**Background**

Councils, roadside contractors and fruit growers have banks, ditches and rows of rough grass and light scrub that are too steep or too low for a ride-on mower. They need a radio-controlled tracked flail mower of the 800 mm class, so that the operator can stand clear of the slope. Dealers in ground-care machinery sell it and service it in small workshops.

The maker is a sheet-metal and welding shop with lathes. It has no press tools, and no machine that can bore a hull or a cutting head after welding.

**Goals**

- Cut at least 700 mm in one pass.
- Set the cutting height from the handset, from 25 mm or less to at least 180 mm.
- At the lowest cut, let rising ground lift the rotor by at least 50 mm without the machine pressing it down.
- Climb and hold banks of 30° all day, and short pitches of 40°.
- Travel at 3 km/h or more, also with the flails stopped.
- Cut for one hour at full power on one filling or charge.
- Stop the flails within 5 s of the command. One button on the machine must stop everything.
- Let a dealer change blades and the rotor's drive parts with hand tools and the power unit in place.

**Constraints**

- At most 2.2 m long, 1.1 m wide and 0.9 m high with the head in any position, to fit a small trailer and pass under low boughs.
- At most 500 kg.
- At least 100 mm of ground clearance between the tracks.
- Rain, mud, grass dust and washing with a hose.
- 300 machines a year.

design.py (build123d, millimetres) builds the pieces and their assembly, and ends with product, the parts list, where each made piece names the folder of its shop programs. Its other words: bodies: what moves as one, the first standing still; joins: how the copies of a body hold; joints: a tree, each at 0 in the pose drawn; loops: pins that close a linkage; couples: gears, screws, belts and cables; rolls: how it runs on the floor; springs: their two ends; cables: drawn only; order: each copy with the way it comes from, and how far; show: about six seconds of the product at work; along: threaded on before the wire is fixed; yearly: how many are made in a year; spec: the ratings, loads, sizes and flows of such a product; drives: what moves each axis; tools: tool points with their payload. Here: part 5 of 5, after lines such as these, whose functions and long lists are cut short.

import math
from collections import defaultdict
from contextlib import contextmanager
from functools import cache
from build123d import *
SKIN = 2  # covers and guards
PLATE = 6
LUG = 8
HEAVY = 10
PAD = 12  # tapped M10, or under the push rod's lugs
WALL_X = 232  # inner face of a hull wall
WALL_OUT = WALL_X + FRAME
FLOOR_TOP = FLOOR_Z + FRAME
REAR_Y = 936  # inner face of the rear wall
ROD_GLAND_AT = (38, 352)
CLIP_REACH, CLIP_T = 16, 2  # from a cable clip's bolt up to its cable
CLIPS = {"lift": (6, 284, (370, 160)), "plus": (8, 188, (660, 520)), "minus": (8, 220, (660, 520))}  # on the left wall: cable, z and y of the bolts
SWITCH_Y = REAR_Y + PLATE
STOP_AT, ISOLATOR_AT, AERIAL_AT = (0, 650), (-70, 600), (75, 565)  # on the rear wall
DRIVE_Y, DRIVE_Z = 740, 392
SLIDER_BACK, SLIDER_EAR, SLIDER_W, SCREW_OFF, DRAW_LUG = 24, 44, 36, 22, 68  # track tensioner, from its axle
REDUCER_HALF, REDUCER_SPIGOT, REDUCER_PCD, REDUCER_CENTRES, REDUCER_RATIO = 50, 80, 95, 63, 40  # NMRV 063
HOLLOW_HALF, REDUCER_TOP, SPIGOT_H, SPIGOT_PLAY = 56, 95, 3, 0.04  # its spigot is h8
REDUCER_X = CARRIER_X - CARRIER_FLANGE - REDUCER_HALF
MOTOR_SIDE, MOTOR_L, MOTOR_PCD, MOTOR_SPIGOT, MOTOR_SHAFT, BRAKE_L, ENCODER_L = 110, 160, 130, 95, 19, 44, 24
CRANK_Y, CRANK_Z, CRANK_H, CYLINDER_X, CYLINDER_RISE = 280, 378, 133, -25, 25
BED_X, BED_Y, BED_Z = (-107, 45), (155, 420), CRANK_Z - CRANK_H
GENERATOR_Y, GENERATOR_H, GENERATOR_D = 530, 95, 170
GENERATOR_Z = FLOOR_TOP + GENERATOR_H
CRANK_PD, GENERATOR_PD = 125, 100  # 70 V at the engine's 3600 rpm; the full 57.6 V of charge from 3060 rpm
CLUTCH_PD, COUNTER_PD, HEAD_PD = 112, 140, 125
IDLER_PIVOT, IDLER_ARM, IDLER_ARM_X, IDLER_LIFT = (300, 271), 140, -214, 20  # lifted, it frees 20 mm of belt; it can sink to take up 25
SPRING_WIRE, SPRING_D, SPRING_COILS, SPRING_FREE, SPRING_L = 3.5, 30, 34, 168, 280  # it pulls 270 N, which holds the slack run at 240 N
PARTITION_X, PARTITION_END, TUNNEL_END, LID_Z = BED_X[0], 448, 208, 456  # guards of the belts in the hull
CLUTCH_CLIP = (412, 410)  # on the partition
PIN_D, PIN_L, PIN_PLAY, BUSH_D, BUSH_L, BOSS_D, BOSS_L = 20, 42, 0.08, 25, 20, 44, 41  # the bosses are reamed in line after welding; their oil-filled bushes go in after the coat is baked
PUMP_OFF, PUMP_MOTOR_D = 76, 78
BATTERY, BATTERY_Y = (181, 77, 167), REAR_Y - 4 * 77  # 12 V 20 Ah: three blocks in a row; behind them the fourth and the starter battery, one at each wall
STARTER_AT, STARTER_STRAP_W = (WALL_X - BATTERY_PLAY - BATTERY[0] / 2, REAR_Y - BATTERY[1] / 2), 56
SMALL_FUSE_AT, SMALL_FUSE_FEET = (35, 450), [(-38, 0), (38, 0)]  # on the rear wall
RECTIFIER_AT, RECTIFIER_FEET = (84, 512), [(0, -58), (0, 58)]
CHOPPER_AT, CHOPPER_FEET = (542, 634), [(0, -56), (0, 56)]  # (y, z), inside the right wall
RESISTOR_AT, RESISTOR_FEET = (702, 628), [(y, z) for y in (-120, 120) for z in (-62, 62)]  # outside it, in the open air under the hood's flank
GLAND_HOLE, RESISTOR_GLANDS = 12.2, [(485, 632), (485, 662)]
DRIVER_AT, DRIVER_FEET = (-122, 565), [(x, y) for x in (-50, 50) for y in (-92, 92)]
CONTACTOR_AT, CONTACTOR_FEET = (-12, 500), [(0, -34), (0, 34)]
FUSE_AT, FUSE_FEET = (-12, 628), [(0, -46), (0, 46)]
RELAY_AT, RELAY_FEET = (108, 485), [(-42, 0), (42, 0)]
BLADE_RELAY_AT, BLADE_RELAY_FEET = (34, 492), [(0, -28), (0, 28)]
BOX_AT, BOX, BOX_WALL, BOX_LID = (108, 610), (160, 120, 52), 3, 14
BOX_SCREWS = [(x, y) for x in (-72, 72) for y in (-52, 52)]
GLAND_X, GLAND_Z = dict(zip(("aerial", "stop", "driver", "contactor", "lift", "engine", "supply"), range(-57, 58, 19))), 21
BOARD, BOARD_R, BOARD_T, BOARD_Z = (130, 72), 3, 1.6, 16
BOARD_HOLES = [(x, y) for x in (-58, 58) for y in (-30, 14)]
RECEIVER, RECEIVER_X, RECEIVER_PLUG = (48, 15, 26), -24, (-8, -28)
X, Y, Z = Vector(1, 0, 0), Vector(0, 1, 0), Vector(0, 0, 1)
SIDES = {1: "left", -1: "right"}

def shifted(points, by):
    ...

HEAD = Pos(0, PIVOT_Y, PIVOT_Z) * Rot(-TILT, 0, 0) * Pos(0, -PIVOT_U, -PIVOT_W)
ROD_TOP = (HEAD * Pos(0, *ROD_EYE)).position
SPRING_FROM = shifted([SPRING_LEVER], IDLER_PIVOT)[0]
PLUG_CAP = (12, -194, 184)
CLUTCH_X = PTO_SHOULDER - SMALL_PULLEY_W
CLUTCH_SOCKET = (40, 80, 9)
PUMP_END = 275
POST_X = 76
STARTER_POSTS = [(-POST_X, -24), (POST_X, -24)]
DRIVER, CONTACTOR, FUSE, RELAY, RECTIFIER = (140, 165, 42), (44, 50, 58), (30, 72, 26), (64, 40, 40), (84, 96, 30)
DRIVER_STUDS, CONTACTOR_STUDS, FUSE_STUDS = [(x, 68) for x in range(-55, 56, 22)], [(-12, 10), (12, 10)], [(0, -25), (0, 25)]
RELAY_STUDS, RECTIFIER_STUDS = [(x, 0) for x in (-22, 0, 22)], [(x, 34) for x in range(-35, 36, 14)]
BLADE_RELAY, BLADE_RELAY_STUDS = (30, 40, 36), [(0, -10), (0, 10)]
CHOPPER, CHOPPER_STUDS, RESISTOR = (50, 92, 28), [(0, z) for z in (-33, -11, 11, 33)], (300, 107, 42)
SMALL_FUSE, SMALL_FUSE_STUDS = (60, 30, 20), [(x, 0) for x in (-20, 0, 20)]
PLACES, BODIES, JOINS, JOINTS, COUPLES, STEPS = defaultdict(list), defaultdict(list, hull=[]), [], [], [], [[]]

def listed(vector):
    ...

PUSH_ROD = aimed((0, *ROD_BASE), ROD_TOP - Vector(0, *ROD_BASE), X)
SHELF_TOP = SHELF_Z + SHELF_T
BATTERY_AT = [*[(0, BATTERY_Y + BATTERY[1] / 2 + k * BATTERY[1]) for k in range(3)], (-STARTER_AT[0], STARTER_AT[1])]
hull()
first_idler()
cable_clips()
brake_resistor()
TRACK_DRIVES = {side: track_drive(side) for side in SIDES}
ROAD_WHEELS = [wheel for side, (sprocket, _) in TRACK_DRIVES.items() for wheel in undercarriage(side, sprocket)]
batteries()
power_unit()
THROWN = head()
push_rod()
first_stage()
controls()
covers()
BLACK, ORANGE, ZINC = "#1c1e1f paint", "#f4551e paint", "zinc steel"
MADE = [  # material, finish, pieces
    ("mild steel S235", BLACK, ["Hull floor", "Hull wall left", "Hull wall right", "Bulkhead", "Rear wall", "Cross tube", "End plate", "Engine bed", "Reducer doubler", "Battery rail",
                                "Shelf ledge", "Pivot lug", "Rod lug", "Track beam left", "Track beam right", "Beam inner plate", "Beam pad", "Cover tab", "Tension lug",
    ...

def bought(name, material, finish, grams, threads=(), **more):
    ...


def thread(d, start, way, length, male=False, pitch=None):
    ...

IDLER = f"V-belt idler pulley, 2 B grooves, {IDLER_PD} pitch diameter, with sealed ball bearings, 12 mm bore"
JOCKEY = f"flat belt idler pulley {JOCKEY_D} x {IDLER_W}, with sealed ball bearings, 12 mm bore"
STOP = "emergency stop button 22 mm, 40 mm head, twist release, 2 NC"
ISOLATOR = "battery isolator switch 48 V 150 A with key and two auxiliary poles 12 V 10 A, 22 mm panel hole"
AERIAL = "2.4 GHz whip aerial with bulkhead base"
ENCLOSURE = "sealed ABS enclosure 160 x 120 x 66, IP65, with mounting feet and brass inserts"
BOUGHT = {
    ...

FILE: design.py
    "Generator pulley": bought(f"V-belt pulley, 1 SPA groove, {GENERATOR_PD} pitch diameter, 25 bore with keyway", "cast iron", "blackened steel", 850),
    "Counter pulley": bought(f"V-belt pulley, 2 B grooves, {COUNTER_PD} pitch diameter, 25 bore with keyway", "cast iron", "blackened steel", 2300),
    "Head pulley": bought(f"V-belt pulley, 2 B grooves, {HEAD_PD} pitch diameter, 25 bore with keyway", "cast iron", "blackened steel", 2000),
    "Rotor pulley": bought(f"V-belt pulley, 2 B grooves, {HEAD_PD} pitch diameter, 35 bore with keyway", "cast iron", "blackened steel", 1900),
    "Idler roller": bought(IDLER, "mild steel S235", ZINC, 1300),
    "Idler sleeve": bought(IDLER, "bearing steel 100Cr6", "bright steel", 120),
    "Jockey roller": bought(JOCKEY, "mild steel S235", ZINC, 650),
    "Jockey sleeve": bought(JOCKEY, "bearing steel 100Cr6", "bright steel", 120),
    "Generator belt": bought("cogged wedge belt XPA 900, 12.7 x 10", "rubber", "black rubber", 100),  # bears about 6 kW here
    "First belt": bought("cogged V-belt BX50, 17 x 11, inside length 1270", "rubber", "black rubber", 230),  # a pair bears about 10 kW here, and slips in a jam
    "Second belt": bought("raw-edge aramid V-belt B40 for back-side idlers, 17 x 11, inside length 1016", "rubber", "black rubber", 200),
    "Bearing cap": bought("cast end cap for a 40 mm flange bearing", "cast iron", "#26282b paint", 420),
    "Pivot bush": bought(f"oil-filled sintered bronze bush {PIN_D} x {BUSH_D} x {BUSH_L}", "sintered bronze", "bronze", 24),
    "Traction battery": bought("sealed lead-acid battery 12 V 20 Ah, 181 x 77 x 167", "ABS", "#2b2c2e plastic", 6000),
    "Starter battery": bought("sealed lead-acid starter battery 12 V 20 Ah, 250 A cold cranking, 181 x 77 x 167", "ABS", "#2b2c2e plastic", 6000),
    "Rectifier": bought("three-phase rectifier and charge regulator 57.6 V 80 A, battery shunt 125 A, charge limited to 6 A, with heat sink", "aluminium 6063-T6", "aluminium", 800),
    "Servo driver": bought("dual brushless servo driver 48 V, 2 x 36 A, 2 x 56 A peak, with encoder inputs, brake outputs and read-out of current and voltage, potted, IP65", "aluminium 6063-T6", "aluminium", 1500),
    "Brake chopper": bought("brake chopper module for a 48 V rail, 40 A, on at 58.5 V, with overload cut-out, potted, IP65", "aluminium 6063-T6", "aluminium", 250),
    "Brake resistor": bought("aluminium-housed brake resistor 2 ohm 1000 W, 300 x 107 x 42, with flanges and leads, IP65", "aluminium 6063-T6", "#202124 paint", 2600),
    "Contactor": bought("sealed DC main contactor 48 V 150 A, 12 V coil 4 W", "PA6", "black plastic", 350),
    "Fuse holder": bought("covered fuse holder with bolted fuse 80 V 125 A", "PA6", "black plastic", 110),
    "Lift relay": bought("sealed reversing relay module 48 V 30 A with 15 A fuse, 12 V coils 2 W", "PA6", "black plastic", 160),
    "Blade relay": bought("sealed relay module 12 V 30 A with flywheel diode, 12 V coil 2 W", "PA6", "black plastic", 60),
    "Control box": bought(ENCLOSURE, "ABS", "light grey plastic", 190, [*[thread(3, (*p, BOARD_Z), -Z, 9) for p in BOARD_HOLES], *[thread(4, (*p, BOX[2]), -Z, 14) for p in BOX_SCREWS]]),
    "Control box lid": bought(ENCLOSURE, "ABS", "light grey plastic", 90),
    "Receiver": bought("2.4 GHz radio receiver 5 V, 8 channels, with fail-safe", "ABS", "black plastic", 15),
    "Stop button body": bought(STOP, "PA6", "yellow plastic", 20, [thread(22, (0, 0, -0.5), -Z, 12.5, True, 1.5)]),
    "Stop button head": bought(STOP, "PA6", "red plastic", 20),
    "Stop button nut": bought(STOP, "PA6", "black plastic", 3, [thread(22, (0, 0, -SKIN), -Z, 6, pitch=1.5)]),
    "Stop button contacts": bought(STOP, "PA6", "black plastic", 30),
    "Isolator": bought(ISOLATOR, "PA6", "red plastic", 150, [thread(22, (0, 0, -PLATE), Z, 18, True, 1.5)]),
    "Isolator nut": bought(ISOLATOR, "PA6", "black plastic", 3, [thread(22, (0, 0, -SKIN), -Z, 6, pitch=1.5)]),
    "Aerial": bought(AERIAL, "TPU", "black plastic", 14, [thread(6, (0, 0, 0), -Z, 12, True, 0.75)]),
    "Aerial nut": bought(AERIAL, "brass C360", "brass", 1, [thread(6, (0, 0, 0), Z, 3, pitch=0.75)])}

TAPPED = {"Tension lug": [thread(10, (0, 0, SCREW_OFF), Y, HEAVY)], "Weld bush M10": [thread(10, (0, 0, 0), Z, 10)], "Jockey block": [thread(12, (0, 0, 0), X, PAD)],
          "Bulkhead": [thread(12, (ROD_GLAND_AT[0], 0, ROD_GLAND_AT[1]), Y, PLATE, pitch=1.5)]}


def cable(d, *points, finish="black rubber"):
    """Each point is (place, way), with its body as a third if that isn't the hull."""
    return {"d": d, "finish": finish, "through": [[body[0] if body else "hull", listed(at), listed(Vector(way).normalized())] for at, way, *body in points]}


def stud(at, offset, top):
    return Vector(at[0] + offset[0], at[1] + offset[1], top)


DRIVER_PLUG = dict(zip(("right motor", "right encoder", "left motor", "left encoder", "minus", "plus"), (stud(DRIVER_AT, p, SHELF_TOP + DRIVER[2] + 10) for p in DRIVER_STUDS)))
CONTACTOR_IN, CONTACTOR_OUT = (stud(CONTACTOR_AT, p, SHELF_TOP + CONTACTOR[2] + 10) for p in CONTACTOR_STUDS)
FUSE_OUT, FUSE_IN = (stud(FUSE_AT, p, SHELF_TOP + FUSE[2] + 10) for p in FUSE_STUDS)
RELAY_PLUS, RELAY_MINUS, RELAY_OUT = (stud(RELAY_AT, p, SHELF_TOP + RELAY[2] + 10) for p in RELAY_STUDS)
BLADE_OUT, BLADE_IN = (stud(BLADE_RELAY_AT, p, SHELF_TOP + BLADE_RELAY[2] + 10) for p in BLADE_RELAY_STUDS)
CONTACTOR_COIL = stud(CONTACTOR_AT, (0, -14), SHELF_TOP + CONTACTOR[2])
*PHASES, CHARGE_MINUS, LOAD_MINUS, CHARGE_PLUS = (stud(RECTIFIER_AT, p, FLOOR_TOP + RECTIFIER[2] + 10) for p in RECTIFIER_STUDS)
START_PLUS, START_MINUS = (stud(STARTER_AT, p, FLOOR_TOP + BATTERY[2] + 8) for p in STARTER_POSTS)
ISOLATOR_IN, ISOLATOR_OUT = (Vector(ISOLATOR_AT[0] + x, SWITCH_Y - 58, ISOLATOR_AT[1]) for x in (13, -13))
SWITCHED_IN, SWITCHED_OUT = (Vector(ISOLATOR_AT[0], SWITCH_Y - 52, ISOLATOR_AT[1] + z) for z in (-13, 13))
SMALL_OUT, SMALL_MINUS, SMALL_PLUS = (Vector(SMALL_FUSE_AT[0] + x, REAR_Y - SMALL_FUSE[2] - 10, SMALL_FUSE_AT[1]) for x, _ in SMALL_FUSE_STUDS)
CHOPPER_PLUS, CHOPPER_MINUS, *CHOPPER_OUT = (Vector(CHOPPER[2] + 10 - WALL_X, *p) for p in shifted(CHOPPER_STUDS, CHOPPER_AT))
RED = "red rubber"


def post(battery, side):
    return stud(BATTERY_AT[battery], (side * POST_X, 0), FLOOR_TOP + BATTERY[2] + 8)


def clipped(name):
    """Forward through its clips on the left wall."""
    d, z, ys = CLIPS[name]
    return [((WALL_X - CLIP_T - d / 2, y + way * 9, z + CLIP_REACH), -Y) for y in ys for way in (1, -1)]


def to_motor(side, which):
    z, back = {"motor": (102, MOTOR_SIDE / 2 + 16), "encoder": (MOTOR_L + BRAKE_L + 12, 52)}[which]
    return Vector(side * REDUCER_X, DRIVE_Y + REDUCER_CENTRES - back, DRIVE_Z + REDUCER_TOP + z), Y


def from_board(name):
    """From its plug on the control board out through its gland."""
    x, y, z = BOX_AT[0] + GLAND_X[name], BOX_AT[1], SHELF_TOP + GLAND_Z
    return [((x, y + BOARD[1] / 2 - 5, z), Y)] * (name != "aerial") + [((x, y + BOX[1] / 2 - 8, z), Y), ((x, y + BOX[1] / 2 + 22, z), Y)]


def doubled_back(name, rise):
    """The same, and then forward again: over the box, or under the shelf."""
    *run, ((x, y, z), _) = from_board(name)
    return [*run, ((x, y, z), Y), ((x, y + abs(rise) / 2, z + rise / 2), Z * rise), ((x, y, z + rise), -Y), ((x, y - 90, z + rise), -Y)]


def on_engine(x, y, z, way):
    return (x, CRANK_Y + y, CRANK_Z + z), way


def on_rod(x, y, z, way):
    return (PUSH_ROD * Pos(x, y, z)).position, (PUSH_ROD * Pos(*way)).position - PUSH_ROD.position, "push rod"


# Rails. 70 V three-phase, 60 A, a 16 mm2 core for each phase: generator to rectifier.
# 48 V, 112 A peak, 16 mm2: rectifier and four batteries, 125 A fuse, isolator, contactor, then the servo driver and the lift relay.
#   The batteries' minus goes through the regulator's shunt, which holds their charge to 6 A; the loads return to a stud of their own.
#   Each track motor (36 A, 56 A peak): a channel of the servo driver, by its power cable; its encoder and its brake (48 V, 0.4 A) share a second cable.
#   Downhill the motors give back 0.9 kW on 30 degrees and would give 1.4 kW on 45; the controller slows the machine to hold them to 0.9 kW. From 58.5 V the chopper leads it into the 2 ohm resistor, which takes 29 A, 1.7 kW, by 6 mm2.
#     It hangs on the driver's own studs, so it also works when the contactor opens.
#   Push rod (8 A, 15 A fuse): the lift relay, by a two-core cable through the bulkhead's gland.
# 12 V, 20 Ah, charged by the engine's 10 A coil: starter (150 A, 16 mm2) and, through a 10 A fuse at the battery and the isolator's auxiliary poles,
#   the control board (2 A at most) and the blade relay: with the key out, the radio can start nothing.
#   Clutch (4 A): the blade relay, by a two-core cable. The engine charges and the tracks run with the flails switched off.
#   Coils of contactor, blade relay and lift relay: outputs of the board; the first two share a three-core cable.
#   Throttle servo, start relay, ignition cut-out and oil switch: the engine's loom.
#   Stop button: in series with the supply of the contactor, blade, lift, start and ignition coils, so that the brakes of tracks and flails close and the engine stops.
# 5 V, 0.15 A, 1 A while the throttle moves, from the board's 3 A step-down converter: controller, receiver and throttle servo.
CABLES = [
    *[cable(8, ((15, GENERATOR_Y + 14 - 14 * k, GENERATOR_Z + 85), X), ((phase.X, phase.Y - 7 * k, 300), -Z), (phase, -Z)) for k, phase in enumerate(PHASES)],
    cable(8, (CHARGE_PLUS, Z), ((100, 585, 400), (-1, 2, 2)), ((24, 712, 495), Z), ((8, 660, 590), -Y), (FUSE_OUT, -Z), finish=RED),
    cable(8, (CHARGE_MINUS, Z), ((84, 580, 350), (0, 1, 2)), ((78, 630, 390), Y), (post(0, 1), -Z)),
    *[cable(8, (post(k, side), Z), ((post(k, side) + post(k + 1, side)) / 2 + Z * 36, Y), (post(k + 1, side), -Z)) for k, side in enumerate((-1, 1))],
    cable(8, (post(2, -1), Z), ((-105, 862, 396), (-2, 1, 0)), ((-180, 890, 396), -X), (post(3, -1), -Z)),
    cable(8, (post(3, 1), Z), ((-20, 820, 500), (0, -1, 1)), ((-12, 705, 590), -Y), (FUSE_IN, -Z), finish=RED),
    cable(8, (FUSE_OUT, Z), ((-30, 670, 615), Y), (ISOLATOR_IN, Y), finish=RED),
    cable(8, (ISOLATOR_OUT, -Y), ((-45, 580, 630), -Y), (CONTACTOR_IN, -Z), finish=RED),
    cable(8, (CONTACTOR_OUT, Z), ((-28, 572, 622), (-1, 2, 0)), (DRIVER_PLUG["plus"], -Z), finish=RED),
    cable(8, (DRIVER_PLUG["minus"], Z), ((-70, 690, 598), Y), ((-45, 745, 520), -Z), ((20, 700, 440), (1, -1, -1)), ((105, 580, 310), (0, -1, -2)), (LOAD_MINUS, -Z)),
    cable(6, (DRIVER_PLUG["plus"], Z), ((-85, 592, 594), (-1, -2, 0.3)), ((-135, 550, CHOPPER_PLUS.Z), (-3, -1, 0)), (CHOPPER_PLUS, -X), finish=RED),
    cable(6, (DRIVER_PLUG["minus"], Z), ((-105, 598, 610), (-1, -2, 0.7)), ((-148, 552, CHOPPER_MINUS.Z), (-2, -1, 0)), (CHOPPER_MINUS, -X)),
    *[cable(6, (out, X), ((out.X + 28, (out.Y + y) / 2, (out.Z + z) / 2), -Y), ((out.X, y, z), -X), ((4 - WALL_X, y, z), -X), ((-WALL_OUT - 24, y, z), -X),
            ((-WALL_OUT - 52, y + 28, z), Y), ((-WALL_OUT - RESISTOR[2] / 2, RESISTOR_AT[0] - RESISTOR[0] / 2, z), Y)) for out, (y, z) in zip(CHOPPER_OUT, RESISTOR_GLANDS)],
    cable(10, (DRIVER_PLUG["right motor"], Z), ((-REDUCER_X, 675, 592), Y), to_motor(-1, "motor")),
    cable(7, (DRIVER_PLUG["right encoder"], Z), ((-165, 665, 660), (0, 1, 1)), to_motor(-1, "encoder")),
    cable(10, (DRIVER_PLUG["left motor"], Z), ((-60, 640, 655), X), ((110, 640, 635), (4, 0, -1)), to_motor(1, "motor")),
    cable(7, (DRIVER_PLUG["left encoder"], Z), ((-30, 660, 685), X), ((110, 680, 686), X), to_motor(1, "encoder")),
    cable(8, (CONTACTOR_OUT, Z), ((45, 497, 610), X), (RELAY_PLUS, -Z), finish=RED),
    cable(8, (DRIVER_PLUG["minus"], Z), ((20, 545, 650), (2, -1, 0)), (RELAY_MINUS, -Z)),
    cable(6, (RELAY_OUT, Z), ((165, 462, 590), (2, -1, 0)), ((208, 432, 520), -Z), ((222, 430, 370), -Z), *clipped("lift"), ((110, 75, 325), (-3, -1, 1)),
          ((ROD_GLAND_AT[0], 14, ROD_GLAND_AT[1]), -Y), ((ROD_GLAND_AT[0], -24, ROD_GLAND_AT[1]), -Y), on_rod(54, 16, 88, (0.3, -0.5, 3)), on_rod(54, -4, 233, Z),
          on_rod(42, 16, 303, (-1, 3, 3)), on_rod(24, 68, 321, (-1, 4, 0)), on_rod(14, PUMP_OFF + 22, PUMP_END + 12, -Z)),
    cable(8, (START_PLUS + X * 6 - Z * 3, X), ((102, 848, 340), (0, -1, -1)), ((114, 810, 280), (1, -2, -2)), *clipped("plus"), ((175, 445, 300), (-1, 0, 3)), ((52, CRANK_Y + 160, CRANK_Z + 76), -X), finish=RED),
    cable(8, (START_MINUS - Y * 6 - Z * 3, -Y), ((217, 845, 322), (0, -1, -4)), ((212, 810, 262), (0, -2, -1)), ((212, 740, 236), -Y), *clipped("minus"), ((150, 428, 250), (-3, -1, 0)), ((35, CRANK_Y + 115, BED_Z + 14), -X)),
    cable(4, (START_PLUS, Z), ((62, 876, 420), Z), (SMALL_PLUS, Y), finish=RED),
    cable(4, (START_MINUS, Z), ((150, 878, 410), (-3, 0, 1)), ((55, 868, 440), (-3, 0, 1)), (SMALL_MINUS, Y)),
    cable(6, (SMALL_OUT, -Y), ((-25, 845, 505), (-1, 0, 2)), (SWITCHED_IN, Y)),
    cable(6, *from_board("supply"), ((135, 732, 530), (-5, 1, 1)), ((20, 770, 600), (-3, 2, 1)), (SWITCHED_OUT, Y)),
    cable(6, *doubled_back("engine", -50), ((125, 490, 440), (-1, -4, -2)), ((110, CRANK_Y + 140, CRANK_Z + 45), -Y)),
    cable(5, *doubled_back("lift", 60), ((122, 530, 584), -Y), (stud(RELAY_AT, (12, 13), SHELF_TOP + RELAY[2]), -Z)),
    cable(5, *doubled_back("contactor", 60), ((40, 500, 596), (-2, -1, 0)), (CONTACTOR_COIL, -Z)),
    cable(4, (CONTACTOR_COIL, Z), ((10, 480, 580), X), (stud(BLADE_RELAY_AT, (-9, 0), SHELF_TOP + BLADE_RELAY[2]), -Z)),
    cable(6, (SWITCHED_OUT, -Y), ((10, 720, 625), (1, -4, 0)), ((BLADE_IN.X, 560, 605), -Y), (BLADE_IN, -Z)),
    cable(6, (BLADE_OUT, Z), ((22, 456, 578), (-1, -2, 0)), ((4, 435, 545), (-1, 0, -4)), ((-14, 436, 500), (-1, 0.3, -1.5)), ((-60, 448, 472), (-2, 2, -1.5)), ((-96, 480, 438), (-2, -0.7, -1)),
          *[((PARTITION_X - SKIN - CLIP_T - 3, CLUTCH_CLIP[0] + way * 9, CLUTCH_CLIP[1] + CLIP_REACH), -Y) for way in (1, -1)],
          ((CLUTCH_X - CLUTCH_SOCKET[2], CRANK_Y + CLUTCH_SOCKET[1], CRANK_Z + CLUTCH_SOCKET[0]), -Y)),
    cable(5, *from_board("driver"), ((40, 735, 526), -X), ((-30, 722, 526), (-4, -1, 0)), (stud(DRIVER_AT, (45, DRIVER[1] / 2), SHELF_TOP + 22), -Y)),
    cable(5, *from_board("stop"), ((45, 790, 590), (-1, 3, 3)), ((STOP_AT[0], SWITCH_Y - 47, STOP_AT[1]), Y)),
    cable(3, (stud(BOX_AT, (RECEIVER_X - 16, -50), SHELF_TOP + BOX_WALL + RECEIVER[2]), Z), (stud(BOX_AT, (-48, -25), SHELF_TOP + 48), Y), (stud(BOX_AT, (-57, 15), SHELF_TOP + 36), (0, 2, -1)),
          *from_board("aerial"), ((AERIAL_AT[0], SWITCH_Y - 12, AERIAL_AT[1]), Y)),
    cable(3, (stud(BOX_AT, (RECEIVER_X + 16, -50), SHELF_TOP + BOX_WALL + RECEIVER[2]), Z), (stud(BOX_AT, (RECEIVER_X + 16, -39), SHELF_TOP + 42), Y),
          (stud(BOX_AT, RECEIVER_PLUG, SHELF_TOP + BOARD_Z + BOARD_T), -Z)),
    cable(13, on_engine(15, -232, 132, (1, 0, 0.6)), on_engine(60, -262, 141, X), on_engine(122, -250, 142, X)),  # the engine's breather hose
    cable(7, on_engine(*PLUG_CAP, (0, -1, 0.3)), on_engine(20, -244, 174, (1, -1, -2)), on_engine(50, -236, 150, (1, 3, -0.5)), on_engine(70, -160, 100, (1, 3, -2))),  # plug lead
    cable(9, on_engine(112, -256, 100, X), on_engine(160, -267, 93, X), on_engine(182, -225, 104, Y), on_engine(140, -40, 142, (-1, 2, 3)))]  # fuel hose

product = {
    "name": "Radio-controlled tracked flail mower",
    "yearly": 300,
    "pieces": {**{name: {"folder": name.lower().replace(" ", "_").replace("-", "_"), "material": material, "finish": finish, **({"threads": TAPPED[name]} if name in TAPPED else {})}
                  for material, finish, names in MADE for name in names}, **BOUGHT},
    "bodies": dict(BODIES),
    "joins": JOINS,
    "joints": JOINTS,
    "loops": [{"between": ["ram", "head"], "at": listed(ROD_TOP), "axis": listed(X)}],
    "springs": [{"copy": "Idler spring-1", "from": ["idler arm", [IDLER_ARM_X + LUG / 2, *SPRING_FROM]], "to": ["hull", [IDLER_ARM_X + LUG / 2, SPRING_FROM[0] + SPRING_L, SPRING_FROM[1]]]}],
    "couples": COUPLES,
    # A track: 4.8 N m at 3000 rpm through 40:1, 74% efficient, which holds a bank of 30 degrees; 56 A give the peak, for 45 degrees and turns on it
    "drives": [*[{"joint": f"{SIDES[side]} track", "by": motor, "rated": 140, "peak": 220, "speed": 450, "brake": True} for side, (_, motor) in TRACK_DRIVES.items()],
               # The rod's least arm, 67 mm, gives these torques, and its greatest, 105 mm, the speed; the ends of its stroke are the lift's stops. Its check valves stand as a brake
               {"joint": "lift", "by": ["Push rod body-1", "Push rod ram-1"], "rated": 400, "peak": 500, "speed": 8.2, "brake": True},
               {"joint": "crank", "by": ["Engine block-1", "Crankshaft-1"], "rated": 25, "peak": 30, "speed": 21600}],
    "tools": [{"on": "Rotor tube-1", "at": listed(HEAD.position), "payload_kg": 0}],  # the head is its own load, and carries nothing
    "rolls": {"along": listed(-Y), "wheels": ROAD_WHEELS, "driven_by": "left wheel 1"},  # the wheels roll on the tracks, and each sprocket drives its own
    "cables": CABLES,
    "order": STEPS[0],
    "show": [{"move": {"crank": -360, **THROWN}, "seconds": 1},
             {"move": {"crank": -1440, "lift": 30, "float.slide": 0}, "seconds": 1.5, "steady": True},
             {"move": {"crank": -3240, "left track": 360, "right track": 360}, "seconds": 2.5, "steady": True},
             {"move": {"crank": -4320, "lift": 0, "float.slide": 0, "left track": 540, "right track": 540}, "seconds": 1.5, "steady": True}],
    "spec": {"grams": 410000,
             "size": [1865, 990, 755], "volts": 48,
             "loads": [*[{"joint": f"{hand} track", "newton_metres": 220} for hand in SIDES.values()], {"joint": "rotor", "newton_metres": 38}, {"joint": "lift", "newton_metres": 630}]}}
